We need a gantry loader with a vacuum gripper for an integrator who is fitting out one customer's coating line. It picks single steel sheets off a stack and lays them on the conveyor, five a minute, each within 5 mm along the travel. Sheets weigh up to 60 kg and measure 500 to 1,200 mm by 1,000 to 2,400 mm. They're oiled and stick together. Stack and conveyor stand side by side, 2.2 m between centres, long side of the sheet across the travel. The conveyor is 900 mm high. A full stack is 1,000 mm high including its 150 mm pallet, and sits on a floor-flush lift table that rises 600 mm. A sheet mustn't drop when power or air fails.

On site we have 3.3 m of headroom, 5.4 x 1.6 m of floor for whatever stands still (the electrical cabinet has its own place), and 3 m inside the fence, across the travel, for whatever moves. The floor takes 1,700 kg including the electrical cabinet, and the only lifting gear is a one-tonne forklift. Supply is 400 V three-phase at 5 kW, plus air at 6 bar and 200 L/min. There's fine coating powder in the air. The fence gate and a stop button have to stop both axes.

We'd build about 30 a year in our own fabrication shop, and I want parts and labour under 15,000 euros each. Remember that the mill takes 2 m at most, though the surface grinder takes 5 m, and there's no money for patterns or moulds.

**Design reasoning**

**What moves, and how fast**

Five sheets a minute is 12 s a cycle. Over 2.2 m at 1.5 m/s and 2 m/s², one traverse takes 2.2/1.5 + 1.5/2 = 2.2 s, so 4.4 s both ways. The table keeps the stack's top above 750 mm and I carry the sheet at 1,100 mm, so the lift makes two strokes of up to 350 mm at the stack and two of 200 mm at the conveyor. It runs at 0.75 m/s and 1.5 m/s², but the top 70 mm of each stroke lies near the end of its travel and is taken at 0.15 m/s. That makes about 4.6 s. With 2 s allowed for gripping, peeling and letting go, the cycle is 11.0 s. Nothing needs turning, because stack and conveyor lie the same way. Two axes are enough.

I estimate the lifted mass at 140 kg: sheet 60, cup frame 45, columns 35. The carriage adds about 205 kg, so 345 kg travels.

**Two beams, with the lift between them**

A single beam with the lift hung beside it would save steel. But a sheet gripped 200 mm off centre gives 60 x 9.81 x 0.2 = 118 N m of roll. On rails 100 mm apart that is 1,180 N; on beams 1,050 mm apart it is 112 N. So I use two beams, and the columns go down between them.

The beams are 100 x 160 mild steel tube with 10 mm walls. Half the moving weight, 1,700 N, at the middle of 4,580 mm bends one by FL³/48EI = 1.1 mm. A 5 mm wall would give about 2 mm. It would also save weight, but the floor limit doesn't ask for that.

Legs, bridge and carriage are separate weldments, because of the forklift. The bridge is the heaviest at about 560 kg. It sits on four cap joints, each with four M16 bolts and two dowels. Sawn tube and laser-cut plate suit 30 a year, need no patterns and serve the cost aim.

The rails need straight seats, and the welded bridge is far too long for the mill. I therefore put a 4,000 mm flat pad on each beam, level it on jack screws, stitch it down and grind both pads in one holding. The front rail lies against a row of dowel pins and the carriage sets the rear one parallel. The deck is only 1,210 mm long, so its block seats can be milled after welding. The rail blocks have wipers against the powder.

**Driving the travel**

Placing within 5 mm calls for a positioned drive. A rack would need grease in a powdery room, so I choose a toothed belt with steel cords, 50 mm wide. A 1.5 kW servo gives 7.2 N m through an 8:1 planetary reducer to a 48-tooth pulley: 7.2 x 8 x 0.95 / 0.0611 = 895 N. The move needs 345 x 2 = 690 N, plus friction and the rotor's inertia. At 2,000 rpm the belt runs 1.6 m/s. The clamp under the deck grips fourteen teeth of each belt end, and the idler's blocks are pushed out by jack screws.

A pair of buffers takes 480 J. The moving mass with the rotor counts as about 395 kg, so an overrun at 1.5 m/s with the servo's torque off brings 445 J. With the servo held to the reducer's limit of 120 N m, its torque is worth about 1,950 N at the belt, which brakes that mass at 4.9 m/s².

**Lifting without using up the air**

An air cylinder is the cheap answer. It would need a 63 mm bore, and 1,100 mm of strokes a cycle would use 3,117 mm² x 1,100 mm x 7 bar absolute x 5, or 120 L/min. The ejectors need that air. A second servo with a screw costs more than the job deserves, since sprung cups forgive a few millimetres of height.

So a flat polyester belt winds on a drum, driven by a standard 2.2 kW brake motor, an inverter and a 15:1 worm gearbox. The pull is 14.7 N m x 15 x 0.84 / 0.077 = 2,400 N with the belt fully wound. The load needs 140 x (9.81 + 1.5) = 1,580 N. The belt is rated at 30 kN. The gearbox rides on the drum shaft, and a rubber-bushed arm takes its torque.

The two columns are 50 mm square tube with 5 mm walls, 570 mm apart so that a long sheet can't swing the frame round. They run between polyurethane rollers in welded sleeves. One roller of each pair is set by jack screws and the other has an eccentric hub, so ordinary tube will do. The hardest stop in normal service is an emergency stop with the frame right down: 105 kg x 4.9 m/s² at 1.09 m below the rollers that take it gives 280 N m in each column, about 25 MPa. Running into the travel buffers at full speed would load them about four times as hard on average, and more at the peak. Whether that stays under the 235 MPa at which they yield must be worked out from the buffers' force curve.

Stroke and headroom trade against each other. The lips go from 475 to 1,200 mm above the floor between the buffers, and the crosspiece on top of the columns reaches 2,935 mm. Columns long enough to reach a bare pallet would stand 325 mm taller and leave 40 mm of headroom. The lift table is there, so it brings the last sheets up.

**Holding an oily sheet**

The gripper is a frame of aluminium slot profile, light to lift and with slots along which the cups slide. It carries twelve 110 mm cups in two rows. At half a bar each holds about 475 N, or 5.7 kN in all, against 60 x (9.81 + 2) = 710 N, which allows for a start harder than the lift's usual 1.5 m/s².

Two ejectors each feed three cups in either row, so one circuit alone holds the sheet level with 2.85 kN. In an emergency stop the sheet pushes sideways with 60 x 4.9 = 294 N. Handbooks give plain cups on oily sheet a friction of only 0.1: both circuits then resist (5,700 - 590) x 0.1 = 511 N, but one alone 226 N, so the sheet would slide. The flat cups drawn must therefore be changed for ones with lips for oiled sheet. If tests confirm a friction of 0.2, one circuit resists (2,850 - 590) x 0.2 = 450 N. Flow checks close any cup that hangs past the edge.

Ten cups hang on sprung stems with 20 mm of stroke. The two at one end hang on ball joints under air cylinders with 50 mm of stroke, which raise that edge first and peel the sheet off the stack.

The ejectors suck when their power fails, and their check valves keep the vacuum for a while when the air fails. Both axes have spring-applied brakes. The lift needs 140 x 9.81 x 0.077 / 15 = 7 N m at the motor and has 32.

**Getting wires and air to the cups**

One harness climbs a sheet-steel duct on a post, enters a tray along the front beam and, less the servo's cables and the bridge's bus lead, goes into a drag chain anchored near the middle. A second chain arches up to the front column. The hose and bus lead run down inside that column to the valve box. The top crosspiece is notched, so it lifts off them without unplugging anything. Three fieldbus modules keep the number of cores small.

**Putting it together**

The legs stand first. The bridge is lowered on, dowelled and bolted, then gets its rails and the carriage. Drum and gearbox follow. The columns rise through the sleeves from below, so their top crosspiece is bolted rather than welded. Belts, cup frame, tray and cables come last.

**Against the brief**

- Five a minute: 11.0 s by calculation, against 12 s. The 2 s for gripping is a guess, and the vacuum reservoirs still to be added take time too; to be tested with them fitted.
- 60 kg: met with both vacuum circuits, 511 N against 294 N in an emergency stop. With one alone it's not met until the cups are changed and tests confirm the friction of 0.2, and then only as long as at least five of its six cups lie on the sheet.
- 2.2 m from stack to conveyor: met; with the loader midway, 2,300 mm lies between the slow-down switches.
- Placing within 5 mm: to be tested.
- Sheet sizes: met from 760 mm wide, with resetting by hand; narrower ones not met yet, and still to be tested. At an even 500 mm pitch the lips would span 2,610 mm, and the end cups, the peeling pair among them, would hang past even a 2,400 mm sheet. So only the middle pitch is 500 mm and the others are 440 mm. The lips then span 2,370 mm, which leaves 15 mm at each end; shorter sheets need the cups slid in. Across the sheet they span 730 mm, which leaves 15 mm a side at 760 mm. For 500 mm widths the holders move to the inner slots, where the lips span 470 mm. The valve box, the cross members and the manifolds block parts of those slots, so a short, narrow sheet hangs on fewer cups. At 60 kg, even with the changed cups, four of a lone circuit resist only (4 x 475 - 590) x 0.2 = 262 N against the 294 N of an emergency stop. No loader may be delivered for sheets under 760 mm wide until the inner slots are cleared so far that five cups of each circuit, which resist 357 N, fit on a 500 x 1,000 mm sheet. For that the valve box, the manifolds and their hoses need new places, which have yet to be worked out.
- Stack and conveyor heights: met with the table. The limit switches leave 495 to 1,180 mm, so the table must raise the last sheets by about 345 mm. Without it the loader can't empty a pallet.
- Separating oiled sheets: to be tested.
- No dropped sheet: brakes met; holding the sheet without air not met yet. The check valves keep the vacuum only until the cups have leaked, and how long that takes is to be tested. Before any loader goes out each circuit must get a reservoir that outlasts setting the sheet down, though it adds weight to the cup frame and takes some of the 1 s left in the cycle. Its volume has to be worked out from the leakage measured on oily sheets, so the model doesn't have it yet.
- Headroom: met, 2,955 of 3,300 mm with the buffers under the sleeves fully pressed.
- Floor: met, 4,850 x 1,420 mm over regulator and tray, on 5,400 x 1,600 mm.
- Moving width: met, 2,668 of 3,000 mm.
- Mass: met, about 1,500 kg with the cabinet, where 1,700 kg is allowed.
- Forklift: met, about 560 kg for the heaviest lift, with a one-tonne truck.
- Power: met; the two motors give 3.7 kW together at full load, or about 4.4 kW drawn at 85% efficiency, against 5 kW, and they run in turn.
- Air: two ejectors rated at 90 L/min each, plus about 5 for the cylinders; to be tested.
- Powder: wipers, sealed guide rollers and a lidded duct; to be tested. Coating powder can also explode, so the customer must say which explosion zone applies, if any; the electrical parts aren't specified for one yet.
- Stopping: the gate and the button open the same safety relay. The loaded carriage stops in 1.5² / (2 x 4.9) = 0.23 m by calculation; to be tested.
- 15,000 euros: not costed; parts and hours still have to be priced. Stock tube, laser-cut plate and the inverter-driven hoist serve it.

The drum's working radius grows from 74 to 77 mm as the belt winds on, so lift speed and height per turn drift slightly. I accept that for so simple a hoist.

design.py (build123d, millimetres) builds the pieces and their assembly, and ends with product, the parts list, where each made piece names the folder of its shop programs. Part 1 of 5:

FILE: design.py
"""Two-axis gantry sheet loader with a twelve-cup vacuum frame, for sheets to 60 kg.

Sizes are in the bridge's own axes: x along the beams toward the drive, y across them away from the cable tray, z up.
"""
from math import acos, asin, atan2, cos, degrees, dist, pi, radians, sin, tan

from build123d import *


SITE = Rot(0, 0, -90)
UP, DOWN, RIGHT, LEFT, BACK, FRONT = (0, 0, 1), (0, 0, -1), (1, 0, 0), (-1, 0, 0), (0, 1, 0), (0, -1, 0)
BOTH = (-1, 1)
CLEAR = {4: 4.5, 5: 5.5, 6: 6.6, 8: 9, 10: 11, 12: 13.5, 16: 18}
G18, G18_PITCH, G18_CORE = 9.73, 0.907, 8.8  # ISO 228 G1/8
G14, G14_PITCH = 13.16, 1.337  # ISO 228 G1/4
PITCH, RELIEF_W = {4: 0.7, 5: 0.8, 6: 1, 8: 1.25, 10: 1.5, 12: 1.75, 16: 2, G14: G14_PITCH}, 2.5

# Leg frames
POST_X, POST_Y, POST_W, POST_D = 2290, 525, 120, 150
TUBE_WALL, TUBE_R = 10, 15
FOOT_W, FOOT_D, FOOT_T, ANCHORS = 240, 300, 15, (184, 244)
CAP_W, CAP_D, CAP_T, CAP_Z, CAP_BOLTS = 210, 240, 20, 1640, (160, 190)
DOWEL_D, DOWELS = 10, [(85, -62), (-85, 62)]
POST_L = CAP_Z - FOOT_T
RUNG_H, RUNG_L, RUNG_ZS = 100, 2 * POST_Y - POST_D, (340, 1465)
GUSSET_T, GUSSET_TOE, FOOT_GUSSET, CAP_GUSSET = 10, 6, (50, 110), (40, 95)
VENT_D = 7

# Bridge
BEAM_W, BEAM_H, BEAM_L, BEAM_CAP_T = 100, 160, 4680, 5
BEAM_CAP_HOLE, BEAM_CAP_HOLES = 12, [(-24, 43), (24, 43)]
BEAM_Z = CAP_Z + 2 * CAP_T
BEAM_TOP = BEAM_Z + BEAM_H
BEAM_MID = BEAM_Z + BEAM_H / 2
BEAM_FACE, BEAM_BACK = -POST_Y - BEAM_W / 2, -POST_Y + BEAM_W / 2  # of the front beam
TIE_L = 2 * POST_Y - BEAM_W
PAD_W, PAD_T, PAD_L = 50, 11.5, 4000  # as ground on the welded bridge
PAD_JACKS = [(600 * k, side * 18) for k in range(-3, 4) for side in BOTH]  # screws in them level the pad over the beam's bow and twist until it is welded
RAIL_W, RAIL_H, RAIL_L, RAIL_PITCH, RAIL_GRIP = 23, 22, 3590, 60, 13  # size 25 profile rail, ISO 12090
RAIL_Z = BEAM_TOP + PAD_T
RAIL_SCREWS = RAIL_L // RAIL_PITCH + 1
RAIL_XS = [RAIL_PITCH * (k - (RAIL_SCREWS - 1) / 2) for k in range(RAIL_SCREWS)]
DATUM_PIN, DATUM_PROUD = (6, 14), 4  # the front rail lies against a row of them; the carriage sets the rear one parallel
DATUM_PINS = [(x, (RAIL_W + DATUM_PIN[0]) / 2) for x in RAIL_XS[2::5]]
BLOCK_X, BLOCK_W, BLOCK_H, BLOCK_HOLES = 190, 48, 40, (35, 35)
TRAVEL, CARRIAGE_X = 1490, 1430
TRAVEL_LIMIT, TRAVEL_SLOW = 35, 340  # the limit and slow-down switches trip so far before the buffers
STOP_L, STOP_H, STOP_HOLES, STOP_DOWEL, STOP_BUFFER_Z = 100, 80, (45, 80), 18, 48  # the dowel takes the buffer's thrust
TRAVEL_BUFFER, LIFT_BUFFER = (65, 80, 12, 28), (40, 30, 8, 10)  # diameter, height, stud and its length

# Cable tray and duct
TRAY_Y, TRAY_W, TRAY_H, TRAY_T, TRAY_END = -675, 140, 45, 3, 2215
BRACKET_PITCH, BRACKET_W, BRACKET_T, BRACKET_OUT, BRACKET_DROP = 1410, 44, 5, 165, 145
BRACKET_XS = [BRACKET_PITCH * (k - 1.5) for k in range(4)]
BRACKET_SCREW, BRACKET_SCREW_DROP, TRAY_SCREW_Y = 13, 40, 47
STRUT_T, STRUT_W = 5, 50
MID_TRAY_L, END_TRAY_L = BRACKET_PITCH - 2, TRAY_END - BRACKET_PITCH / 2
MID_TRAY_XS = [side * (BRACKET_PITCH / 2 - BRACKET_SCREW) for side in BOTH]
END_TRAY_XS = [x + BRACKET_SCREW - END_TRAY_L / 2 for x in (0, BRACKET_PITCH - 2 * BRACKET_SCREW, BRACKET_PITCH)]
SKIN_T, PILOT_D = 1.5, 2.7
DUCT_W, DUCT_H, DUCT_L, DUCT_Z, DUCT_SCREWS = 62, 40, 1450, 855, (-600, 0, 600)
DUCT_VENT_D, DUCT_VENTS = 8, [DUCT_L / 2 - 12 - 18 * k for k in range(4)]
LIP_H, LIP_SCREW, LID_GAP, DUCT_LID_SCREWS = 22, 14, 0.1, (-500, 500)

# What hangs on the posts: offset from the post's middle, height, screw spacing
FILTER_AT, FILTER_EARS, FILTER_EAR_UP, FILTER_X = (20, 340), 68, 35, POST_X + POST_W / 2 + 35
CONNECTOR_AT, CONNECTOR_EARS = (-25, 540), 140
BUTTON_AT, BUTTON_EARS = (-26, 1100), 86
EYE_AT, EYE_EARS = (0, 850), 60
SOCKET_AT, SOCKET_EARS = (0, 190), 50
POST_EARTHS, BEAM_EARTH, DECK_EARTH, EARTH_LUG_L, EARTH_LUG_T = [(-25, 680), (-25, 1560)], (2160, 1715), (145, -455), 22, 1

# Harness: each cable's diameter and place in the duct, and its lane in the travel chain
TRUNK = {"air": (12, (-10, 0)), "lift power": (12, (0, -10)), "servo power and brake": (11, (9.5, 9.5)), "servo encoder": (8, (10, 0)), "bridge bus": (8, (0, 10)),
         "lift brake": (8, (10, -10)), "lift encoder": (8, (0, 0)), "carriage bus": (8, (-10, -10)), "carriage earth": (5, (5.5, -4.5))}
CLIP_Z, CLIP_STEP, CLIP_SCREW, CLIP_XS = 1720, 5, 16, [400 * k - 1600 for k in range(9)]
TRUNK_D, TRUNK_ASIDE, TRUNK_CLAMP_T, TRUNK_CLAMPS = 38, 6, 0.9, [(-705, 20), (705, 20)]  # the clamps' screws in the duct
TRUNK_AT = (POST_X + TRUNK_ASIDE, -POST_Y - POST_D / 2 - SKIN_T - TRUNK_CLAMP_T - TRUNK_D / 2)
TRUNK_RISER = (POST_X + POST_W / 2 + 26, -POST_Y - POST_D / 2 + 10)
TRUNK_BEND, TRUNK_LOW, TIE_ZS, LOW_TIE_Z, COIL_Z = 50, 38, (1690, 1770), 320, 398
CHAIN_LANES = {"lift encoder": (-21, 0), "lift brake": (-12, 0), "lift power": (-1.5, 0), "air": (11, 0), "carriage bus": (21.5, 0), "carriage earth": (-23, -10)}

# Travel drive
DRIVE_X, DRIVE_Z, BELT_Y = 2075, 1935, -110
TEETH, TOOTH_PITCH, TOOTH_D, TOOTH_H = 48, 8, 5, 3.4  # HTD 8M, ISO 13050
PULLEY_R, PULLEY_W, PULLEY_HUB, PULLEY_BORE = 60.4, 60, 15, 30
BELT_W, BELT_T = 50, 2.2
BED_W, BED_T, BED_YS, IDLER_BED_YS, TENSION_SLOT = 220, 15, (-290, -25), (-180, -25), 12
BED_TOP = BEAM_TOP + BED_T
BED_STEP, BED_STEP_Y, BED_CLAMPS = 5, -180, [(x, -225) for x in (-95, 95)]  # the drive bed is so much thicker in front of its milled seat
BEARING_BORE, BEARING_D, BEARING_W = 25, 52, 15  # 6205, ISO 15
BEARING_SEAT, BEARING_FLOAT = BEARING_D + 0.02, 0.2  # H7: the outer rings slide, and have this end float
HOUSING_T, HOUSING_R, HOUSING_FOOT, HOUSING_BOLTS, HOUSING_EYE = 25, 40, (202, 20), 176, 44
HOUSING_H = DRIVE_Z - BED_TOP
HOUSING_DOWEL, HOUSING_DOWELS = (8, 30), 122
SEAT_YS = (BELT_Y - PULLEY_W / 2 - 2, BELT_Y + PULLEY_W / 2 + PULLEY_HUB + 2)  # the shaft's two shoulders
HOUSING_YS = (SEAT_YS[0] - HOUSING_T / 2, SEAT_YS[1] + HOUSING_T / 2)
SHAFT_MID, SHAFT_STUB = SEAT_YS[1] - SEAT_YS[0], 63
SLIP, TIGHT = 0.04, 0.01  # off a shaft that slides in; onto a k5 bearing seat
PULLEY_KEY, COUPLING_KEY = (8, 7, 50, 4), (8, 7, 28, 4)  # DIN 6885 A: width, height, length, depth in the shaft
PULLEY_KEY_AT, COUPLING_KEY_AT = 47, -46
PLATE_Y, PLATE_W, PLATE_H, PLATE_T = -275, 150, 140, 15
PLATE_DROP = HOUSING_H - BED_STEP
SPOTFACE_D, SPOTFACE = 118, 5  # the reducer's seat: the plate is so much thicker round it
REDUCER_SPIGOT, REDUCER_PCD, REDUCER_L, REDUCER_RATIO = 80, 100, 122, 8
SERVO_W, SERVO_L, SERVO_SPIGOT, SERVO_PCD, SERVO_SHAFT, SERVO_KEY = 130, 165, 110, 145, 22, (6, 6, 40, 3.5)
SERVO_BRAKE_D, SERVO_BRAKE_L, SERVO_SHIELD = 96, 32, 20
GUARD_X, GUARD_W, GUARD_H, GUARD_TOP, GUARD_FOOT, GUARD_T, GUARD_R = 73.5, 140, 133, 150, 30, 3, 70
COUPLING_D, COUPLING_L, COUPLING_GAP, COUPLING_SCREWS = 65, 90, 20, 60  # curved-jaw coupling, size 28
COUPLING_AT = -SHAFT_STUB - COUPLING_GAP / 2
HOOD_L, HOOD_W, HOOD_H, HOOD_T, HOOD_SCREWS = 106, 160, 139, 3, [(40, -35), (40, 35)]
LUG_X, LUG_W, LUG_T = 116, 25, 12

# Carriage
DECK_W, DECK_D, DECK_T, DECK_WAY, DECK_WAY_D = 580, 1210, 15, (0, -350), 24
DECK_SEAT_L, DECK_SEAT_W, DECK_SEAT_R, DECK_SEAT = 490, 63, 5, 3  # the blocks' seats, milled after welding, end short of the strikers
DECK_SEAT_YS = ((BLOCK_W - DECK_SEAT_W) / 2 - POST_Y, POST_Y)  # the front blocks lie against their seat's flank; the rear ones find their own place
DECK_Z = RAIL_Z + BLOCK_H - DECK_SEAT
DECK_TOP = DECK_Z + DECK_T
STRIKER_W, STRIKER_H, STRIKER_T, STRIKER_Z = 70, 57, 20, RAIL_Z + RAIL_H + 3
STOP_X = TRAVEL + DECK_W / 2 + STRIKER_T + TRAVEL_BUFFER[1]
RIB, SIDE_RIB_H, SMALL_WALL, SMALL_R = 50, 30, 5, 8
SLEEVE, SLEEVE_Z, SLEEVE_L, WINDOW, WINDOW_R = 70, 1510, 610, 46, 6
TUBE_PLAY = 1  # where an EN 10219 tube passes a plate or takes a plug before welding
RIB_X = (SLEEVE + RIB) / 2
TIERS = [(30, -90), (100, 0), (510, 180), (580, -90)]  # height on the sleeve, and the way that its jack screws point
ROLLER_D, ROLLER_W, ROLLER_HUB, AXLE_HOLE, AXLE_SLOT = 50, 38, 16, 10.5, 4
AXLE_BORE, THROW = 10.2, 1.5  # opposite each jacked roller is an eccentric one, here in the middle of its throw
CHEEK_L, CHEEK_H, CHEEK_T = 188, 60, 8
JACK_H, JACK_T, JACK_SCREWS, SEAT_W, SEAT_X = 30, 8, 56, LIFT_BUFFER[0], -84
STRIP_W, STRIP_T, STRIP_SCREWS, STRIP_ASIDE = 32, 8, 15, 26
SWITCH_D, SWITCH_L, SWITCH_END, SWITCH_GAP = 12, 74, 80, 3  # M12 x 1, IEC 60947-5-2
CLAMP_L, CLAMP_W, CLAMP_SCREWS, CLAMP_PLATE_T = 248, 85, (108, 68), 6
CLAMP_CHANNEL = BELT_T + 0.1
CLAMP_H = DECK_Z - (DRIVE_Z - PULLEY_R - BELT_T) + 0.05
SWITCH_XS = sorted(end * (TRAVEL + DECK_W / 2 - before) for end in BOTH for before in (TRAVEL_LIMIT, TRAVEL_SLOW))  # they see the deck
ANGLE_LEG, ANGLE_T, ANGLE_L, ANGLE_SWITCH, ANGLE_SCREW = 50, 5, 44, 30, 36
HUB_EARS, BRIDGE_HUB, DECK_HUB, BOX_HUB_Y = 116, (1935, 1795), (200, -400), 53
TOW_X, TOW_W, TOW_T, TOW_Z, TOW_SHELF, TOW_SCREWS = 30, 60, 5, 2055, (-75, 115), 40

# Hoist
DRUM_D, DRUM_W, DRUM_FLAT, DRUM_SCREW_R, FLANGE_D, FLANGE_T = 140, 52, 60, 48, 190, 5
STRAP_W, STRAP_T, STRAP_LAYERS = 50, 2, 3
DRUM_Y = DRUM_D / 2 + STRAP_T * (STRAP_LAYERS - 0.5)  # the fall hangs midway between the columns
KEEPER_W, KEEPER_T, KEEPER_SCREWS, KEEPER_SINK = 25, 6, 26, 13.5
PILLOW_H, PILLOW_BOLTS, PILLOW_FOOT, RISER_L, RISER_T, RISER_W = 47.6, 127, 18, 170, 25, 45  # UCP207
PILLOW_RING = (-17.5, 25.4)
DRUM_Z = DECK_TOP + RIB + RISER_T + PILLOW_H
DRUM_SHAFT_D, DRUM_SHAFT_XS, DRUM_KEY, WORM_KEY = 35, (-280, 92), (10, 8, 45, 5), (10, 8, 80, 5)
SHAFT_TAP, SHAFT_WASHER = (12, 36), (13.5, 44, 4)  # they keep the gearbox on the shaft
SPACER_D, SPACER_L = 45, RIB_X + PILLOW_RING[0] - DRUM_W / 2 - FLANGE_T
WORM_X, WORM_CENTRES, WORM_H, WORM_FLANGE, WORM_RATIO = -210, 90, 103, 129.5, 15  # size 090
WORM_FEET = [(x, y) for x in (-50, 50) for y in (-102, 70)]
WORM_HUB, WORM_FACE, WORM_COVER, WORM_SPIGOT, WORM_PCD = 140, 67, 160, 110, 130  # its hollow shaft and its two output faces
WORM_SPACER_L = -WORM_X - WORM_HUB / 2 - RIB_X - PILLOW_RING[1]
ARM_L, ARM_T, ARM_DIP, ARM_EYE = 200, 6, 25, 50  # the gearbox rides on the drum shaft; this arm takes its torque to the rear, away from the travel belt
ARM_BUSH, ARM_SLEEVE = (25, 42, 25), (16.2, 25, 30)  # bore, outside, length
ARM_Y, ARM_Z = DRUM_Y + ARM_L * cos(radians(ARM_DIP)), DRUM_Z - ARM_L * sin(radians(ARM_DIP))
ARM_LUG_X, ARM_LUG_T = WORM_X + WORM_FACE + (ARM_T + ARM_SLEEVE[2]) / 2, 20
CAM_BOX_W, CAM_BOX_L, CAM_BOX_NECK, CAM_GLAND = 84, 100, 34, (0, -58, 60)
MOTOR_D, MOTOR_FRAME, MOTOR_L = 176, 250, 390
MOTOR_FLANGE, MOTOR_SPIGOT, MOTOR_PCD, MOTOR_SHAFT = 250, 180, 215, 28  # IEC 100 B5
MOTOR_GLANDS, COWL_GLAND_Z = [(59, -114, 90), (59, -114, 125)], 112
GUIDE_T, GUIDE_SCREWS = 8, [(-10, -55), (10, -55)]

# Column frame
COLUMN, COLUMN_Y, COLUMN_TOP, CROSS_H, LOW_CROSS_Z = 50, 285, 2475, 60, 1020
ROLLER_AT = (COLUMN + ROLLER_D) / 2
FRAME_TOP, SHOE_L, SHOE_W, SHOE_T, SHOE_SCREWS, SHOE_GUSSET = 1005, 200, 80, 10, (160, 40), (62, 68)
COLUMN_Z = FRAME_TOP + SHOE_T
CROSS_L, PLUG_W = 2 * COLUMN_Y + COLUMN + 10, COLUMN - 2 * SMALL_WALL
PLUG_L, PLUG_SCREWS = 25, [(-10, 10), (10, 10)]
ENTRY_W, ENTRY_L, ENTRY_WAYS = 30, 20, [(-6, -10, 12), (7, -10, 8)]  # with its grommet out, the column's mouth passes an M12 plug beside the hose
NOTCH_W, NOTCH_Y, NOTCH_R = ENTRY_W + 2, 1 - COLUMN_Y, 6  # the crosspiece lifts off the leads
OUTLET_D, OUTLET_Z = 32, 1040
FLAG_W, FLAG_H, FLAG_T = 24, 45, 5
PIN_D, PIN_Z, EAR_W, EAR_T, EAR_DROP = 20, 1102, 70, 8, 62
PIN_GRIP = COLUMN + 2 * EAR_T
PIN_SHOULDER, PIN_WASHER = PIN_GRIP - 1, (10.5, 28, 4)  # short of the ear's face, so that the nut clamps the pin
GRIP_L, GRIP_H, GRIP_T, GRIP_Z, GRIP_SCREWS = 110, 30, 15, 1200, 62
STRAP_LAP = 150  # the eye's sewn lap
LIFT_DOWN = SLEEVE_Z + TIERS[-1][0] + CHEEK_H / 2 + LIFT_BUFFER[1] - COLUMN_TOP
LIFT_UP = SLEEVE_Z + TIERS[0][0] - CHEEK_H / 2 - LIFT_BUFFER[1] - LOW_CROSS_Z - CROSS_H
LIFT_LIMIT, LIFT_HOME = 20, 105  # the limit and home switches trip so far before the buffers
STRIP_SWITCHES = [SLEEVE_Z + TIERS[0][0] - (COLUMN_Z + FLAG_H + LIFT_UP - before) for before in (LIFT_LIMIT, LIFT_HOME)]
TAB_SWITCHES = [COLUMN_TOP + 2 + LIFT_DOWN + LIFT_LIMIT - SLEEVE_Z - TIERS[-1][0]]
HANGER_X, HANGER_Y, HANGER_W, HANGER_T, HANGER_R, HANGER_Z, HANGER_OUT = 76, -418, 40, 8, 12, 2336, 62
HANGER_L = COLUMN_TOP + HANGER_T - HANGER_Z
HANGER_NECK_Y, HANGER_NECK_W = -242, 30
HANGER_SCREWS = [(x, HANGER_NECK_Y) for x in (-10, 10)]

# Drag chains: pitch, height, width, wall, spacing of the end screws
TRAVEL_CHAIN, TRAVEL_LINKS, TRAVEL_BEND, TRAVEL_SAG = (52, 45, 70, 4, 30), 39, 90, 28
LIFT_CHAIN, LIFT_LINKS, LIFT_BEND, LIFT_RISE = (45, 30, 40, 2.5, 16), 30, 82, 22
CHAIN_SOLE, TRAVEL_SWING, LIFT_SWING = 0.5, (-4, 42), (0, 34)  # the lift chain has no back-bend, so its upper run carries itself
TRAVEL_ANCHOR_X, TOW_END_X = 30, -45
LIFT_CHAIN_X, LIFT_ANCHOR_Y, LIFT_END_Y, STAND_H, STAND_L = 117, 45, -410, 75, 50
RAMP_W, RAMP_T, RAMP_L, RAMP_SCREWS, RAMP_SINK = 40, 5, 375, [(-10, -15), (10, -15)], 11.3  # the lower run lies on it
RAMP_KNEE = LIFT_CHAIN[0] / 2 + 4

# Cup frame: 40 series profiles with 8 mm slots
CELL, SLOT, SLOT_LIP, SLOT_ROOM, SLOT_DEEP, CORE_D = 40, 8.2, 4.3, 20, 12.2, 6.8
PROFILE_X, PROFILE_L, END_BAR_Y = 245, 2660, 1300
BAR_L = 2 * PROFILE_X - CELL
SLOT_Z = FRAME_TOP - CELL / 2
TIE_SCREW_YS = [side * y for side in BOTH for y in (COLUMN_Y + CELL / 2, END_BAR_Y)]
SLOT_NUT = (18, 13, 5.5)  # length, width, height
CORNER_T, CORNER_SCREW = 6, 28
CUP_D, CUP_H, CUP_Z = 110, 28, 800
CUP_YS = [-1130, -690, -250, 250, 690, 1130]  # the lips span 2370, for a sheet of 2400
CUPS_IN_ROW = len(CUP_YS)
HOSE_LOOPS = {-1: [(66, 95), (-62, 90), (48, 60), (48, 60), (60, 80), (-90, 60)],  # for each cup of a row: where its valve points, and the loop's reach
              1: [(125, 50), (-117, 115), (132, 55), (95, 80), (125, 55), (-90, 60)]}
HOLDER_OUT, HOLDER_W, HOLDER_H, HOLDER_SCREWS, STEM_OUT = 60, 60, 30, 38, 45  # in the inner slots the lips span 470, for a sheet of 500
BUSH_D, BUSH_FLANGE, BUSH_LIP, PRESS = 16, 22, 3, 0.05
STEM_D, STEM_PLAY, STEM_GUIDE, STEM_HEX, STEM_HEX_L, STEM_STROKE, STEM_THREAD = 12, 0.1, 14, 22, 24, 20, 17
PORT_Z, NIPPLE_L, AIRWAY_D, PORT_DEEP, PORT_DRILL = 12, 10, 6, 8, 15
STEM_Z = CUP_Z + CUP_H
STEM_L = SLOT_Z + HOLDER_H / 2 - STEM_Z
SPRING_D, SPRING_WIRE, SPRING_COILS, SPRING_FREE = 18, 1.2, 16, 150
SPRING_L = STEM_L - HOLDER_H - BUSH_LIP - STEM_HEX_L
VALVE_L, FITTING_L, FLOW_CHECK_L, BRANCH_L, BRANCH_PITCH = 125, 18, 26, 24, 10
PROBE_Y, PROBE_Z, PROBE_D, PROBE_BORE, PROBE_THREAD = 60, 832, 18, 11, 20
PROBE_L = SLOT_Z + HOLDER_H / 2 - (PROBE_Z + SWITCH_L - 15)
PEEL, CYLINDER_W, CYLINDER_L, CYLINDER_Z, CYLINDER_SCREWS, ROD_OUT = 50, 45, 83, 947, 34, 57
PEEL_OUT, PEEL_H, PEEL_T, ROD_HOLE = 80, 80, 6, 20
SWIVEL_H, SWIVEL_Z, SWIVEL_BALL, SWIVEL_NECK, SWIVEL_TILT = 36, 11, 16, 9, 15  # the peel cups tilt with the sheet
ADAPTER_L = CYLINDER_Z - ROD_OUT - STEM_Z - SWIVEL_H
MANIFOLD, MANIFOLD_L, MANIFOLD_PORTS, MANIFOLD_SCREWS, HOSE_Z = 60, 50, (12, 30, 48), 28, 950
BOX_W, BOX_D, BOX_H, BOX_Z = 196, 160, 124, 960  # its lid clears the roller cheek when the buffers are fully pressed
BOX_X = (BAR_L - BOX_W) / 2
BOX_Y = -COLUMN_Y - CELL - BOX_D / 2
BOX_WALLS = (BOX_W - 6 * SKIN_T, BOX_D - 6 * SKIN_T)
BOX_SCREWS, BOX_SIDE_SCREWS, BOX_LID_SCREWS, GROMMET_D, BOX_INLET, BOX_OUTLET = 140, 100, 100, 40, (53, OUTLET_Z - BOX_Z), (-66, -44)
BASE_L, BASE_W, BASE_T, BASE_X, BASE_Y, BASE_SCREWS, VALVE_XS, VALVE_SCREWS = 90, 100, 20, 14, -22, (30, 50), (-30, 0, 30), 84
GALLERY_L = BASE_L - 10

# Fasteners: across the head or flats, height
SOCKET_HEAD = {4: (7, 4), 5: (8.5, 5), 6: (10, 6), 8: (13, 8), 10: (16, 10), 12: (18, 12)}
BUTTON_HEAD = {3.5: (6.6, 2.9), 4: (7.6, 2.2), 5: (9.5, 2.75), 6: (10.5, 3.3), 8: (14, 4.4)}
HEX_HEAD = {4: (7, 2.8), 5: (8, 3.5), 6: (10, 4), 8: (13, 5.3), 10: (16, 6.4), 12: (18, 7.5), 16: (24, 10)}
NUT_H = {4: 3.2, 5: 4.7, 6: 5.2, 8: 6.8, 10: 8.4, 12: 6, 16: 14.8}
WASHER = {6: (6.4, 12, 1.6), 10: (10.5, 20, 2), 12: (13, 24, 2.5)}  # bore, outside, thickness


# ---------------------------------------------------------------- features

def grid(dx, dy):
    return [(a * dx / 2, b * dy / 2) for a in BOTH for b in BOTH]


def bolt_circle(d, count=4, start=45):
    return [(d / 2 * cos(radians(start + 360 * k / count)), d / 2 * sin(radians(start + 360 * k / count))) for k in range(count)]


def slab(xs, ys, zs, r=0, mode=Mode.ADD):
    """Extrudes a rectangle, with corners of radius r."""
    with BuildSketch(Plane.XY.offset(zs[0])) as outline:
        with Locations((sum(xs) / 2, sum(ys) / 2)):
            Rectangle(abs(xs[1] - xs[0]), abs(ys[1] - ys[0]))
        if r:
            fillet(outline.vertices(), r)
    extrude(outline.sketch, zs[1] - zs[0], mode=mode)


def span(width, middle=0):
    return middle - width / 2, middle + width / 2


def bosses(d, points, way, length, mode=Mode.ADD):
    with BuildSketch(*[Plane(point, z_dir=way) for point in points]) as circles:
        Circle(d / 2)
    extrude(circles.sketch, length, dir=way, mode=mode)


def holes(d, points, way, depth):
    bosses(d, points, way, depth, Mode.SUBTRACT)


def pierce(d, points, thickness):
    """Holes through a plate that lies on z = 0."""
    holes(d, [(x, y, 0) for x, y in points], UP, thickness)


def prism(corners, plane, length, mode=Mode.ADD):
    with BuildSketch(plane) as outline:
        with BuildLine():
            Polyline(*corners, close=True)
        make_face()
    extrude(outline.sketch, length, dir=plane.z_dir, mode=mode)


def turned(profile, mode=Mode.ADD):
    """Revolves a profile of (diameter, z) about z."""
    with BuildSketch(Plane.XZ) as half:
        with BuildLine():
            Polyline(*[(d / 2, z) for d, z in profile], close=True)
        make_face()
    revolve(half.sketch, Axis.Z, mode=mode)


def hexagon(flats, z, height, mode=Mode.ADD):
    with BuildSketch(Plane.XY.offset(z)) as outline:
        RegularPolygon(flats / 2, 6, major_radius=False)
    extrude(outline.sketch, height, mode=mode)


def box_section(w, h, wall, r, plane=Plane.XY):
    with BuildSketch(plane) as section:
        RectangleRounded(w, h, r)
        RectangleRounded(w - 2 * wall, h - 2 * wall, r - wall, mode=Mode.SUBTRACT)
    return section.sketch


def angle_bar(w, h, wall, length):
    """Angle with its heel on the z axis, and its legs along +x and +y."""
    prism([(0, 0), (w, 0), (w, wall), (wall, wall), (wall, h), (0, h)], Plane.XY.offset(-length / 2), length)


def folded(out, reach, height, t, width, middle=(0, 0, 0), rise=UP, radius=None):
    """A flange folded from a sheet, at an inside radius of t unless given; its outer face stands at reach from the middle."""
    r = radius or t
    plane = Plane(Vector(middle) + Vector(out) * (reach - r - t), x_dir=out, z_dir=Vector(out).cross(Vector(rise)))
    with BuildSketch(plane) as section:
        with Locations((0, r + t)):
            Circle(r + t)
            Circle(r, mode=Mode.SUBTRACT)
        Rectangle(r + t, r + t, align=Align.MIN, mode=Mode.INTERSECT)
        with Locations((r, r + t)):
            Rectangle(t, height - r - t, align=Align.MIN)
    extrude(section.sketch, width / 2, both=True)


def channel(length, width, height, t):
    slab(span(length), span(width - 4 * t), (0, t))
    for way in (FRONT, BACK):
        folded(way, width / 2, height, t, length)


def keyseat(key, shaft_d, z):
    """A round-ended seat on the +x side of a shaft along z."""
    width, _, length, depth = key
    with BuildSketch(Plane((shaft_d / 2 - depth, 0, z), x_dir=UP, z_dir=RIGHT)) as seat:
        SlotOverall(length, width)
    extrude(seat.sketch, depth, mode=Mode.SUBTRACT)


def keyway_top(key, shaft_d):
    return shaft_d / 2 + key[1] - key[3] + 0.3


def keyed_bore(d, key, zs):
    holes(d, [(0, 0, zs[0])], UP, zs[1] - zs[0])
    slab((0, keyway_top(key, d)), span(key[0]), zs, mode=Mode.SUBTRACT)


def pairs(xs):
    """The two screws of each bracket."""
    return [x for middle in xs for x in span(2 * BRACKET_SCREW, middle)]


def relief(d):
    """Diameter and width of the groove behind an outside thread."""
    return round(d - 1.5 * PITCH[d], 1), RELIEF_W


def stud(d, shoulder, length):
    root, width = relief(d)
    return [(root, shoulder), (root, shoulder + width), (d, shoulder + width), (d, shoulder + length - 1), (d - 2, shoulder + length)]


def ears(at, spacing):
    """Two screw places, one above the other."""
    return [(at[0], at[1] + side * spacing / 2) for side in BOTH]


# ---------------------------------------------------------------- leg frames and bridge

def make_post():
    with BuildPart() as post:
        extrude(box_section(POST_W, POST_D, TUBE_WALL, TUBE_R), POST_L)
    return post.part


def make_service_post():
    with BuildPart() as post:
        add(make_post())
        holes(6, [(0, -POST_D / 2, DUCT_Z + z - FOOT_T) for z in DUCT_SCREWS], BACK, TUBE_WALL)
        holes(6, [(POST_W / 2, y, FILTER_AT[1] + FILTER_EAR_UP - FOOT_T) for y in span(FILTER_EARS, FILTER_AT[0])], LEFT, TUBE_WALL)
        holes(6, [(-y, -POST_D / 2, DUCT_Z + x - FOOT_T) for x, y in TRUNK_CLAMPS], BACK, TUBE_WALL)
        inner = ears(CONNECTOR_AT, CONNECTOR_EARS) + ears(BUTTON_AT, BUTTON_EARS) + POST_EARTHS
        holes(6, [(x, POST_D / 2, z - FOOT_T) for x, z in inner], FRONT, TUBE_WALL)
    return post.part


def make_sensor_post():
    with BuildPart() as post:
        add(make_post())
        holes(4, [(x, -POST_D / 2, z - FOOT_T) for x, z in ears(EYE_AT, EYE_EARS) + ears(SOCKET_AT, SOCKET_EARS)], BACK, TUBE_WALL)
    return post.part


def make_foot_plate():
    with BuildPart() as plate:
        slab(span(FOOT_W), span(FOOT_D), (0, FOOT_T), r=8)
        pierce(CLEAR[16], grid(*ANCHORS), FOOT_T)
        pierce(25, [(0, 0)], FOOT_T)  # drains and vents the post
    return plate.part


def make_cap_plate():
    with BuildPart() as plate:
        slab(span(CAP_W), span(CAP_D), (0, CAP_T), r=10)
        pierce(CLEAR[16], grid(*CAP_BOLTS), CAP_T)
        pierce(DOWEL_D, DOWELS, CAP_T)  # H7
    return plate.part


def gusset(width, height):
    with BuildPart() as plate:
        prism([(0, 0), (width, 0), (width, GUSSET_TOE), (GUSSET_TOE, height), (0, height)], Plane.XY, GUSSET_T)
    return plate.part


def make_foot_gusset():
    return gusset(*FOOT_GUSSET)


def make_cap_gusset():
    return gusset(*CAP_GUSSET)


def vented_tube(w, h, length, wall=TUBE_WALL, r=TUBE_R):
    """Box tube along z, with y up and a vent in its underside."""
    with BuildPart() as tube:
        extrude(box_section(w, h, wall, r), length / 2, both=True)
        holes(VENT_D, [(0, -h / 2, 0)], BACK, wall)
    return tube.part


def make_rung():
    return vented_tube(POST_W, RUNG_H, RUNG_L)


def make_rear_beam():
    return vented_tube(BEAM_W, BEAM_H, BEAM_L)


def make_front_beam():
    with BuildPart() as beam:
        add(make_rear_beam())
        holes(6, [(-BEAM_W / 2, BEAM_H / 2 - BRACKET_SCREW_DROP, z) for z in pairs(BRACKET_XS)], RIGHT, TUBE_WALL)
        holes(6, [(BEAM_W / 2, RAIL_Z - ANGLE_SCREW - BEAM_MID, z) for z in pairs(SWITCH_XS)], LEFT, TUBE_WALL)
        holes(4, [(BEAM_W / 2, BRIDGE_HUB[1] - BEAM_MID, z) for z in span(HUB_EARS, BRIDGE_HUB[0])], LEFT, TUBE_WALL)
        holes(4, [(BEAM_W / 2, CLIP_Z + CLIP_SCREW - BEAM_MID, x) for x in CLIP_XS], LEFT, TUBE_WALL)
        holes(6, [(BEAM_W / 2, BEAM_EARTH[1] - BEAM_MID, BEAM_EARTH[0])], LEFT, TUBE_WALL)
    return beam.part


def make_end_member():
    return vented_tube(BEAM_W, BEAM_H, TIE_L)


def make_bearer():
    return vented_tube(POST_W, RUNG_H, TIE_L)


def make_beam_cap():
    with BuildPart() as cap:
        slab(span(BEAM_W - 4), span(BEAM_H - 4), (0, BEAM_CAP_T), r=TUBE_R - 2)
        pierce(BEAM_CAP_HOLE, BEAM_CAP_HOLES, BEAM_CAP_T)
    return cap.part


def make_rail_pad():
    with BuildPart() as pad:
        slab(span(PAD_L), span(PAD_W), (0, PAD_T))
        pierce(DATUM_PIN[0], DATUM_PINS, PAD_T)  # H7
        pierce(DOWEL_D, [(side * (STOP_X + STOP_DOWEL), 0) for side in BOTH], PAD_T)  # H7
        pierce(6, [(x, 0) for x in RAIL_XS] + PAD_JACKS, PAD_T)
        pierce(10, [(side * (STOP_X + x), 0) for side in BOTH for x in STOP_HOLES], PAD_T)
    return pad.part


def make_end_stop():
    with BuildPart() as stop:
        slab((0, STOP_L), (0, STOP_H), span(PAD_W))
        holes(CLEAR[10], [(x, 0, 0) for x in STOP_HOLES], BACK, STOP_H)
        holes(DOWEL_D + 0.2, [(STOP_DOWEL, 0, 0)], BACK, 30)
        holes(TRAVEL_BUFFER[2], [(0, STOP_BUFFER_Z, 0)], RIGHT, TRAVEL_BUFFER[3] + 5)
    return stop.part


def make_switch_bracket():
    with BuildPart() as bracket:
        angle_bar(ANGLE_LEG, ANGLE_LEG, ANGLE_T, ANGLE_L)
        holes(SWITCH_D, [(ANGLE_SWITCH, 0, 0)], BACK, ANGLE_T)
        holes(CLEAR[6], [(0, ANGLE_SCREW, side * BRACKET_SCREW) for side in BOTH], RIGHT, ANGLE_T)
    return bracket.part


# ---------------------------------------------------------------- tray and duct

def make_tray_bracket():
    """Lies on its top face, with the beam's side at y = 0."""
    with BuildPart() as bracket:
        slab(span(BRACKET_W), (-BRACKET_OUT, -2 * BRACKET_T), (0, BRACKET_T))
        folded(BACK, 0, BRACKET_DROP, BRACKET_T, BRACKET_W)
        pierce(5, [(x, y + TRAY_Y + POST_Y + BEAM_W / 2) for x, y in grid(2 * BRACKET_SCREW, 2 * TRAY_SCREW_Y)], BRACKET_T)
        holes(CLEAR[6], [(side * BRACKET_SCREW, 0, BRACKET_SCREW_DROP) for side in BOTH], FRONT, BRACKET_T)
    return bracket.part


def make_bracket_strut():
    out, drop = BRACKET_OUT - 2 * BRACKET_T, BRACKET_DROP - 3 * BRACKET_T
    with BuildPart() as strut:
        prism([(out - STRUT_W, 0), (out, 0), (out, 4), (4, drop), (0, drop), (0, drop - STRUT_W)], Plane.XY, STRUT_T)
    return strut.part


def tray(length, screw_xs):
    with BuildPart() as trough:
        channel(length, TRAY_W, TRAY_H, TRAY_T)
        pierce(CLEAR[5], [(x, side * TRAY_SCREW_Y) for x in screw_xs for side in BOTH], TRAY_T)
    return trough.part


def make_end_tray():
    return tray(END_TRAY_L, END_TRAY_XS)


def make_middle_tray():
    with BuildPart() as trough:
        add(tray(MID_TRAY_L, MID_TRAY_XS))
        pierce(CLEAR[5], [(TRAVEL_ANCHOR_X, y) for y in span(TRAVEL_CHAIN[4])], TRAY_T)
    return trough.part


def make_duct():
    with BuildPart() as duct:
        channel(DUCT_L, DUCT_W, DUCT_H, SKIN_T)
        pierce(CLEAR[6], [(x, 0) for x in DUCT_SCREWS] + TRUNK_CLAMPS, SKIN_T)
        holes(PILOT_D, [(x, -DUCT_W, DUCT_H + 2 * SKIN_T - LIP_SCREW) for x in DUCT_LID_SCREWS], BACK, 2 * DUCT_W)
        holes(DUCT_VENT_D, [(x, -DUCT_W, 14) for x in DUCT_VENTS], BACK, 2 * DUCT_W)
    return duct.part


def lid(length, over, screw_xs):
    with BuildPart() as cover:
        channel(length, over + 2 * (SKIN_T + LID_GAP), LIP_H, SKIN_T)
        holes(CLEAR[4], [(x, -over, LIP_SCREW) for x in screw_xs], BACK, 2 * over)
    return cover.part


def make_duct_lid():
    return lid(DUCT_L, DUCT_W, DUCT_LID_SCREWS)


# ---------------------------------------------------------------- travel drive

HOUSING_FEET = [(x, y) for x in span(HOUSING_BOLTS) for y in HOUSING_YS]
HOUSING_PINS = [(x, y) for x in span(HOUSING_DOWELS) for y in HOUSING_YS]


def make_drive_bed():
    with BuildPart() as bed:
        slab(span(BED_W), BED_YS, (0, BED_T + BED_STEP), r=8)
        slab(span(BED_W), (BED_STEP_Y, BED_YS[1]), (BED_T, BED_T + BED_STEP), mode=Mode.SUBTRACT)
        pierce(10, HOUSING_FEET, BED_T)
        pierce(CLEAR[10], BED_CLAMPS, BED_T + BED_STEP)  # hold it on the mill
        pierce(HOUSING_DOWEL[0], HOUSING_PINS, BED_T)  # H7, in line with the reducer's pilot
    return bed.part


def make_idler_bed():
    with BuildPart() as bed:
        slab((-BED_W / 2 - 10, LUG_X + 25), IDLER_BED_YS, (0, BED_T), r=8)
        with BuildSketch():
            with Locations(*HOUSING_FEET):
                SlotCenterToCenter(TENSION_SLOT, CLEAR[10])
        extrude(amount=BED_T, mode=Mode.SUBTRACT)
    return bed.part


def make_tension_lug():
    with BuildPart() as lug:
        slab(span(LUG_W), span(LUG_W), (0, LUG_T))
        pierce(8, [(0, 0)], LUG_T)
    return lug.part


def make_motor_plate():
    with BuildPart() as plate:
        with BuildSketch() as outline:
            with Locations((0, PLATE_H / 2 - PLATE_DROP)):
                Rectangle(PLATE_W, PLATE_H)
            chamfer(outline.vertices().group_by(Axis.Y)[-1], 20)
        extrude(amount=PLATE_T + SPOTFACE)
        pilot = [(REDUCER_SPIGOT, 0), (REDUCER_SPIGOT, PLATE_T - 0.5), (REDUCER_SPIGOT + 1, PLATE_T)]  # H7
        turned(solid([*pilot, (SPOTFACE_D, PLATE_T), (SPOTFACE_D, PLATE_T + SPOTFACE)]), Mode.SUBTRACT)
        pierce(CLEAR[10], bolt_circle(REDUCER_PCD), PLATE_T)
        holes(5, [(y, PLATE_H - PLATE_DROP, PLATE_T / 2) for _, y in HOOD_SCREWS], FRONT, 12)
    return plate.part


def make_coupling_hood():
    """Lies on its top, which is screwed to the motor plate's edge."""
    with BuildPart() as hood:
        channel(HOOD_L, HOOD_W, HOOD_H, HOOD_T)
        pierce(CLEAR[5], HOOD_SCREWS, HOOD_T)
    return hood.part


def make_bearing_block():
    foot_w, foot_h = HOUSING_FOOT
    with BuildPart() as block:
        with BuildSketch() as outline:
            Circle(HOUSING_R)
            with Locations((0, -HOUSING_H)):
                Rectangle(2 * HOUSING_R, HOUSING_H, align=(Align.CENTER, Align.MIN))
                Rectangle(foot_w, foot_h, align=(Align.CENTER, Align.MIN))
            fillet([v for v in outline.vertices() if abs(v.Y + HOUSING_H - foot_h) < 0.01 and abs(v.X) < HOUSING_R + 1], 12)
        extrude(amount=HOUSING_T)
        floor = HOUSING_T - BEARING_W - BEARING_FLOAT
        turned([(0, 0), (HOUSING_EYE, 0), (HOUSING_EYE, floor), (BEARING_SEAT, floor), (BEARING_SEAT, HOUSING_T - 0.5), (BEARING_D + 1, HOUSING_T), (0, HOUSING_T)], Mode.SUBTRACT)
        holes(CLEAR[10], [(x, -HOUSING_H, HOUSING_T / 2) for x in span(HOUSING_BOLTS)], BACK, foot_h)
        holes(HOUSING_DOWEL[0], [(x, -HOUSING_H, HOUSING_T / 2) for x in span(HOUSING_DOWELS)], BACK, foot_h)  # H7
    return block.part


def make_pulley_guard():
    """Lies on its back wall, with the foot at y = 0."""
    with BuildPart() as guard:
        slab(span(GUARD_W), (GUARD_R + GUARD_T - GUARD_H, -2 * GUARD_T), (0, GUARD_T))
        folded(FRONT, GUARD_H, GUARD_TOP, GUARD_T, GUARD_W, radius=GUARD_R)
        folded(BACK, 0, GUARD_FOOT, GUARD_T, GUARD_W, (0, 0, GUARD_T), DOWN)
        holes(CLEAR[10], [(x, 0, GUARD_X - HOUSING_BOLTS / 2) for x in span(SHAFT_MID + HOUSING_T)], FRONT, GUARD_T)
    return guard.part


def pulley_shaft_profile(stub):
    """From the front shoulder at z = 0; stub: the length in front of it."""
    seat, middle, end = BEARING_BORE + TIGHT, PULLEY_BORE - SLIP, SHAFT_MID + BEARING_W
    nose = [(seat - 2, -stub), (seat, 1 - stub)]
    if stub > BEARING_W:
        nose = [(BEARING_BORE - 2, -stub), (BEARING_BORE - SLIP, 1 - stub), (BEARING_BORE - SLIP, -BEARING_W - 3), (seat, -BEARING_W - 2)]
    return [*nose, (seat, 0), (middle - 1, 0), (middle, 0.5), (middle, SHAFT_MID - 0.5), (middle - 1, SHAFT_MID), (seat, SHAFT_MID), (seat, end - 1), (seat - 2, end)]


def solid(profile):
    """Closes a shaft's outline on its axis."""
    return [(0, profile[0][1]), *profile, (0, profile[-1][1])]


def make_drive_shaft():
    with BuildPart() as shaft:
        turned(solid(pulley_shaft_profile(SHAFT_STUB)))
        keyseat(PULLEY_KEY, PULLEY_BORE, PULLEY_KEY_AT)
        keyseat(COUPLING_KEY, BEARING_BORE, COUPLING_KEY_AT)
    return shaft.part


def make_idler_shaft():
    with BuildPart() as shaft:
        turned(solid(pulley_shaft_profile(BEARING_W)))
        keyseat(PULLEY_KEY, PULLEY_BORE, PULLEY_KEY_AT)
    return shaft.part


CLAMP_HOLES = [(k * CLAMP_SCREWS[0], y) for k in (-1, 0, 1) for y in span(CLAMP_SCREWS[1])]
CLAMP_GROOVES = [side * x for side in BOTH for x in range(2 * TOOTH_PITCH, CLAMP_L // 2, TOOTH_PITCH)]  # fourteen teeth of each belt end, out to the clamp's ends


def make_belt_clamp():
    """Lies teeth up."""
    with BuildPart() as clamp:
        slab(span(CLAMP_L), span(CLAMP_W), (0, CLAMP_H))
        slab(span(CLAMP_L), span(BELT_W + 1), (CLAMP_H - CLAMP_CHANNEL, CLAMP_H), mode=Mode.SUBTRACT)
        with BuildSketch(Plane.XZ):
            with Locations(*[(x, CLAMP_H + TOOTH_D) for x in CLAMP_GROOVES]):
                SlotOverall(2 * (CLAMP_CHANNEL + TOOTH_H + TOOTH_D), TOOTH_D, rotation=90)
        extrude(amount=CLAMP_W, both=True, mode=Mode.SUBTRACT)
        pierce(CLEAR[8], CLAMP_HOLES, CLAMP_H)
    return clamp.part


def make_clamp_plate():
    with BuildPart() as plate:
        slab(span(CLAMP_L), span(CLAMP_W + 10), (0, CLAMP_PLATE_T), r=5)
        pierce(CLEAR[8], CLAMP_HOLES, CLAMP_PLATE_T)
    return plate.part


# ---------------------------------------------------------------- carriage and hoist

BLOCK_SCREWS = [(x + dx, y + dy) for x, y in grid(2 * BLOCK_X, 2 * POST_Y) for dx, dy in grid(*BLOCK_HOLES)]


def make_deck():
    with BuildPart() as deck:
        slab(span(DECK_W), span(DECK_D), (0, DECK_T), r=6)
        for y in DECK_SEAT_YS:
            slab(span(DECK_SEAT_L), span(DECK_SEAT_W, y), (0, DECK_SEAT), r=DECK_SEAT_R, mode=Mode.SUBTRACT)
        for side in BOTH:  # each sleeve is set against its hole's left and front flanks
            slab(span(SLEEVE + TUBE_PLAY, TUBE_PLAY / 2), span(SLEEVE + TUBE_PLAY, side * COLUMN_Y + TUBE_PLAY / 2), (0, DECK_T), r=SMALL_R, mode=Mode.SUBTRACT)
        slab(span(STRAP_W + 12), span(20), (0, DECK_T), r=6, mode=Mode.SUBTRACT)  # the hoist belt's way
        pierce(DECK_WAY_D, [DECK_WAY], DECK_T)  # for the lift switches' leads
        pierce(CLEAR[6], BLOCK_SCREWS, DECK_T)
        pierce(8, [(x, BELT_Y + y) for x, y in CLAMP_HOLES], DECK_T)
        pierce(5, GUIDE_SCREWS, DECK_T)
        pierce(6, [DECK_EARTH], DECK_T)
        pierce(4, [(x, DECK_HUB[1]) for x in span(HUB_EARS, DECK_HUB[0])], DECK_T)
    return deck.part


def make_striker():
    with BuildPart() as striker:
        slab(span(STRIKER_W), (0, STRIKER_H), (0, STRIKER_T), r=5)
    return striker.part


def make_cross_rib():
    with BuildPart() as rib:
        extrude(box_section(RIB, RIB, SMALL_WALL, SMALL_R), DECK_D / 2 - RIB, both=True)
    return rib.part


def make_side_rib():
    with BuildPart() as rib:
        extrude(box_section(RIB, SIDE_RIB_H, SMALL_WALL, SMALL_R), DECK_W / 2, both=True)
        holes(5, [(-RIB / 2, 0, z) for z in span(TOW_SCREWS, TOW_X)], RIGHT, SMALL_WALL)
    return rib.part


def make_sleeve():
    with BuildPart() as sleeve:
        extrude(box_section(SLEEVE, SLEEVE, SMALL_WALL, SMALL_R), SLEEVE_L)
        for z, turn in TIERS:
            with BuildSketch(Plane.XZ if turn % 180 else Plane.YZ):  # the rollers reach the column through windows
                with Locations((0, z)):
                    RectangleRounded(WINDOW, WINDOW, WINDOW_R)
            extrude(amount=SLEEVE, both=True, mode=Mode.SUBTRACT)
    return sleeve.part


def make_cheek():
    with BuildPart() as cheek:
        with BuildSketch():
            RectangleRounded(CHEEK_L, CHEEK_H, 4)
            with Locations((-ROLLER_AT, -THROW)):
                Circle(AXLE_HOLE / 2, mode=Mode.SUBTRACT)
            with Locations((ROLLER_AT, 0)):
                SlotCenterToCenter(AXLE_SLOT, AXLE_HOLE, mode=Mode.SUBTRACT)
        extrude(amount=CHEEK_T)
    return cheek.part


def make_jack_bar():
    with BuildPart() as bar:
        slab(span(SLEEVE), span(JACK_H), (0, JACK_T))
        pierce(6, [(x, 0) for x in span(JACK_SCREWS)], JACK_T)
        pierce(5, [(x, 0) for x in span(STRIP_SCREWS)], JACK_T)
    return bar.part


def make_buffer_seat():
    with BuildPart() as seat:
        slab(span(SLEEVE), span(SEAT_W), (0, CHEEK_T))
        pierce(LIFT_BUFFER[2], [(0, 0)], CHEEK_T)
    return seat.part


def switch_plate(switches, aside=0):
    with BuildPart() as strip:
        slab(span(STRIP_W), (-JACK_H / 2, switches[-1] + 20), (0, STRIP_T), r=4)
        if aside:
            slab((0, aside + STRIP_W / 2), (switches[0] - 20, switches[-1] + 20), (0, STRIP_T), r=4)
        pierce(CLEAR[5], [(x, 0) for x in span(STRIP_SCREWS)], STRIP_T)
        pierce(SWITCH_D, [(aside, y) for y in switches], STRIP_T)
    return strip.part


def make_switch_strip():
    return switch_plate(STRIP_SWITCHES, STRIP_ASIDE)


def make_switch_tab():
    return switch_plate(TAB_SWITCHES)


def make_riser():
    with BuildPart() as riser:
        slab(span(RISER_L), span(RISER_W), (0, RISER_T))
        pierce(12, [(x, 0) for x in span(PILLOW_BOLTS)], RISER_T)
    return riser.part


def make_torque_lug():
    with BuildPart() as lug:
        with BuildSketch():
            Circle(ARM_EYE / 2)
            Rectangle(ARM_EYE, ARM_Z - DECK_TOP, align=(Align.CENTER, Align.MAX))
        extrude(amount=ARM_LUG_T)
        pierce(16, [(0, 0)], ARM_LUG_T)
    return lug.part


def make_chain_stand():
    with BuildPart() as stand:
        extrude(box_section(RIB, STAND_H, SMALL_WALL, SMALL_R), STAND_L / 2, both=True)
        holes(5, [(x, STAND_H / 2, 0) for x in span(LIFT_CHAIN[4])] + [(x, STAND_H / 2, z) for x, z in RAMP_SCREWS], FRONT, SMALL_WALL)
    return stand.part

def make_chain_ramp():
    """Lies on its foot, with the chain anchor's screws at y = 0."""
    with BuildPart() as ramp:
        slab(span(RAMP_W), (-STAND_L / 2, RAMP_KNEE), (0, RAMP_T))
        with BuildSketch(Plane((0, RAMP_KNEE, 2 * RAMP_T), x_dir=BACK, z_dir=RIGHT)):
            Circle(2 * RAMP_T)
            Circle(RAMP_T, mode=Mode.SUBTRACT)
            Polygon((0, 0), (0, -3 * RAMP_T), (3 * RAMP_T * tan(radians(LIFT_RISE)), -3 * RAMP_T), align=None, mode=Mode.INTERSECT)
            with Locations(Rot(0, 0, LIFT_RISE) * Pos(0, -2 * RAMP_T)):
                Rectangle(RAMP_L, RAMP_T, align=Align.MIN)
        extrude(amount=RAMP_W / 2, both=True)
        pierce(CLEAR[5], [(x, 0) for x in span(LIFT_CHAIN[4])], RAMP_T)
        with Locations(*[(x, y, RAMP_T) for x, y in RAMP_SCREWS]):
            CounterSinkHole(CLEAR[5] / 2, RAMP_SINK / 2, RAMP_T, counter_sink_angle=90)  # ISO 10642 M5
    return ramp.part


def tow_shelf(root):
    """The shelf's outline, from its root on the upright round to the root again."""
    (near, far), (tip, out) = span(TOW_W, TOW_X), TOW_SHELF
    return [(far, root), (far, out), (tip, out), (tip, 25), (near, 25), (near, root)]


def make_tow_arm():
    """Lies on its shelf, with the side rib's face at y = 0."""
    with BuildPart() as arm:
        prism(tow_shelf(2 * TOW_T), Plane.XY, TOW_T)
        folded(FRONT, 0, TOW_Z - DECK_TOP - 2, TOW_T, TOW_W, (TOW_X, 0, 0))
        pierce(5, [(TOW_END_X, y) for y in span(TRAVEL_CHAIN[4], -TRAY_Y - DECK_D / 2)], TOW_T)
        holes(CLEAR[5], [(x, 0, TOW_Z - DECK_TOP - SIDE_RIB_H / 2) for x in span(TOW_SCREWS, TOW_X)], BACK, TOW_T)
    return arm.part


def drum_shaft_profile():
    d, (start, end) = DRUM_SHAFT_D - SLIP, DRUM_SHAFT_XS
    return [(d - 2, start), (d, start + 1), (d, end - 1), (d - 2, end)]


def make_drum_shaft():
    with BuildPart() as shaft:
        turned(solid(drum_shaft_profile()))
        keyseat(DRUM_KEY, DRUM_SHAFT_D, 0)
        keyseat(WORM_KEY, DRUM_SHAFT_D, WORM_X)
        holes(SHAFT_TAP[0], [(0, 0, DRUM_SHAFT_XS[0])], UP, SHAFT_TAP[1])
    return shaft.part


def ring_profile(bore, d, zs, edge=0.5):
    low, high = zs
    return [(bore + 2 * edge, low), (d - 2 * edge, low), (d, low + edge), (d, high - edge), (d - 2 * edge, high), (bore + 2 * edge, high), (bore, high - edge), (bore, low + edge)]


def make_drum():
    with BuildPart() as drum:
        turned(ring_profile(DRUM_SHAFT_D, DRUM_D, span(DRUM_W)))
        keyed_bore(DRUM_SHAFT_D, DRUM_KEY, span(DRUM_W))
        slab((DRUM_FLAT, DRUM_D), span(DRUM_D), span(DRUM_W), mode=Mode.SUBTRACT)  # seat of the belt's end
        holes(6, [(DRUM_FLAT, 0, z) for z in span(KEEPER_SCREWS)], LEFT, 16)
        for side in BOTH:
            holes(6, [(x, y, side * DRUM_W / 2) for x, y in bolt_circle(2 * DRUM_SCREW_R)], (0, 0, -side), 14)
    return drum.part


def make_drum_flange():
    with BuildPart() as flange:
        bosses(FLANGE_D, [(0, 0, 0)], UP, FLANGE_T)
        pierce(DRUM_SHAFT_D + 0.5, [(0, 0)], FLANGE_T)
        pierce(CLEAR[6], bolt_circle(2 * DRUM_SCREW_R), FLANGE_T)
    return flange.part


def shaft_spacer(length):
    with BuildPart() as spacer:
        turned(ring_profile(DRUM_SHAFT_D + 0.2, SPACER_D, (0, length)))
    return spacer.part


def make_drum_spacer():
    return shaft_spacer(SPACER_L)


def make_gearbox_spacer():
    return shaft_spacer(WORM_SPACER_L)


def make_belt_keeper():
    with BuildPart() as keeper:
        slab(span(STRAP_W), span(KEEPER_W), (0, KEEPER_T))
        with Locations(*[(x, 0, KEEPER_T) for x in span(KEEPER_SCREWS)]):
            CounterSinkHole(CLEAR[6] / 2, KEEPER_SINK / 2, counter_sink_angle=90)  # ISO 10642 M6
    return keeper.part


def make_belt_guide():
    with BuildPart() as guide:
        slab(span(64), (-70, 34), (0, GUIDE_T), r=4)
        slab(span(STRAP_W + 4), span(16), (0, GUIDE_T), r=3, mode=Mode.SUBTRACT)  # guides the edges; a slack belt has room to yield to its switch
        pierce(CLEAR[5], GUIDE_SCREWS, GUIDE_T)
    return guide.part


# ---------------------------------------------------------------- column frame

def make_column():
    with BuildPart() as column:
        extrude(box_section(COLUMN, COLUMN, SMALL_WALL, SMALL_R), COLUMN_TOP - COLUMN_Z)
        holes(OUTLET_D, [(0, -COLUMN / 2, OUTLET_Z - COLUMN_Z)], BACK, SMALL_WALL)
    return column.part


def make_column_plug():
    """It fills the inner half of the column's mouth."""
    with BuildPart() as plug:
        slab(span(PLUG_W - TUBE_PLAY), (0, PLUG_W / 2), (0, PLUG_L), r=SMALL_R - SMALL_WALL)
        pierce(8, PLUG_SCREWS, PLUG_L)
    return plug.part


def make_switch_flag():
    with BuildPart() as flag:  # keeps the upper limit switch covered to the end of the buffers' stroke
        slab(span(FLAG_W), (0, FLAG_H), (0, FLAG_T))
    return flag.part


def make_column_shoe():
    with BuildPart() as shoe:
        slab(span(SHOE_L), span(SHOE_W), (0, SHOE_T), r=5)
        pierce(CLEAR[8], grid(*SHOE_SCREWS), SHOE_T)
    return shoe.part


def make_shoe_gusset():
    return gusset(*SHOE_GUSSET)


def make_lower_crosspiece():
    return vented_tube(COLUMN, CROSS_H, 2 * COLUMN_Y - COLUMN, SMALL_WALL, SMALL_R)


CROSS_SCREWS = [(x, side * (COLUMN_Y - y)) for side in BOTH for x, y in PLUG_SCREWS]


def make_top_crosspiece():
    with BuildPart() as cross:
        extrude(box_section(COLUMN, CROSS_H, SMALL_WALL, SMALL_R, Plane.XZ), CROSS_L / 2, both=True)
        holes(CLEAR[8], [(x, y, -CROSS_H / 2) for x, y in CROSS_SCREWS], UP, SMALL_WALL)
        holes(CLEAR[12], [(x, y, CROSS_H / 2) for x, y in CROSS_SCREWS], DOWN, SMALL_WALL)  # the heads pass through, and bear on the lower wall
        holes(6, [(x, y, -CROSS_H / 2) for x, y in HANGER_SCREWS], UP, SMALL_WALL)
        slab(span(NOTCH_W), (-CROSS_L, NOTCH_Y), span(CROSS_H), r=NOTCH_R, mode=Mode.SUBTRACT)
    return cross.part


def make_crosspiece_cap():
    with BuildPart() as cap:  # target of the lower limit switch
        slab(span(COLUMN - 4), span(CROSS_H - 4), (0, BEAM_CAP_T), r=SMALL_R - 2)
    return cap.part


def make_belt_ear():
    with BuildPart() as ear:
        with BuildSketch() as outline:
            with Locations((0, -EAR_DROP)):
                Rectangle(EAR_W, EAR_DROP + PIN_D, align=(Align.CENTER, Align.MIN))
            fillet(outline.vertices().group_by(Axis.Y)[-1], 25)
        extrude(amount=EAR_T)
        pierce(PIN_D, [(0, 0)], EAR_T)
    return ear.part


def belt_pin_profile():
    d = PIN_D - 0.3
    return [(26, -6), (28, -5), (28, 0), (d, 0), (d, PIN_SHOULDER - 1), (d - 2, PIN_SHOULDER), *stud(10, PIN_SHOULDER, 18)]


def make_belt_pin():
    with BuildPart() as pin:
        turned(solid(belt_pin_profile()))
    return pin.part


def make_belt_grip():
    with BuildPart() as grip:
        slab(span(GRIP_L), span(GRIP_H), (0, GRIP_T), r=4)
        pierce(CLEAR[8], [(x, 0) for x in span(GRIP_SCREWS)], GRIP_T)
    return grip.part
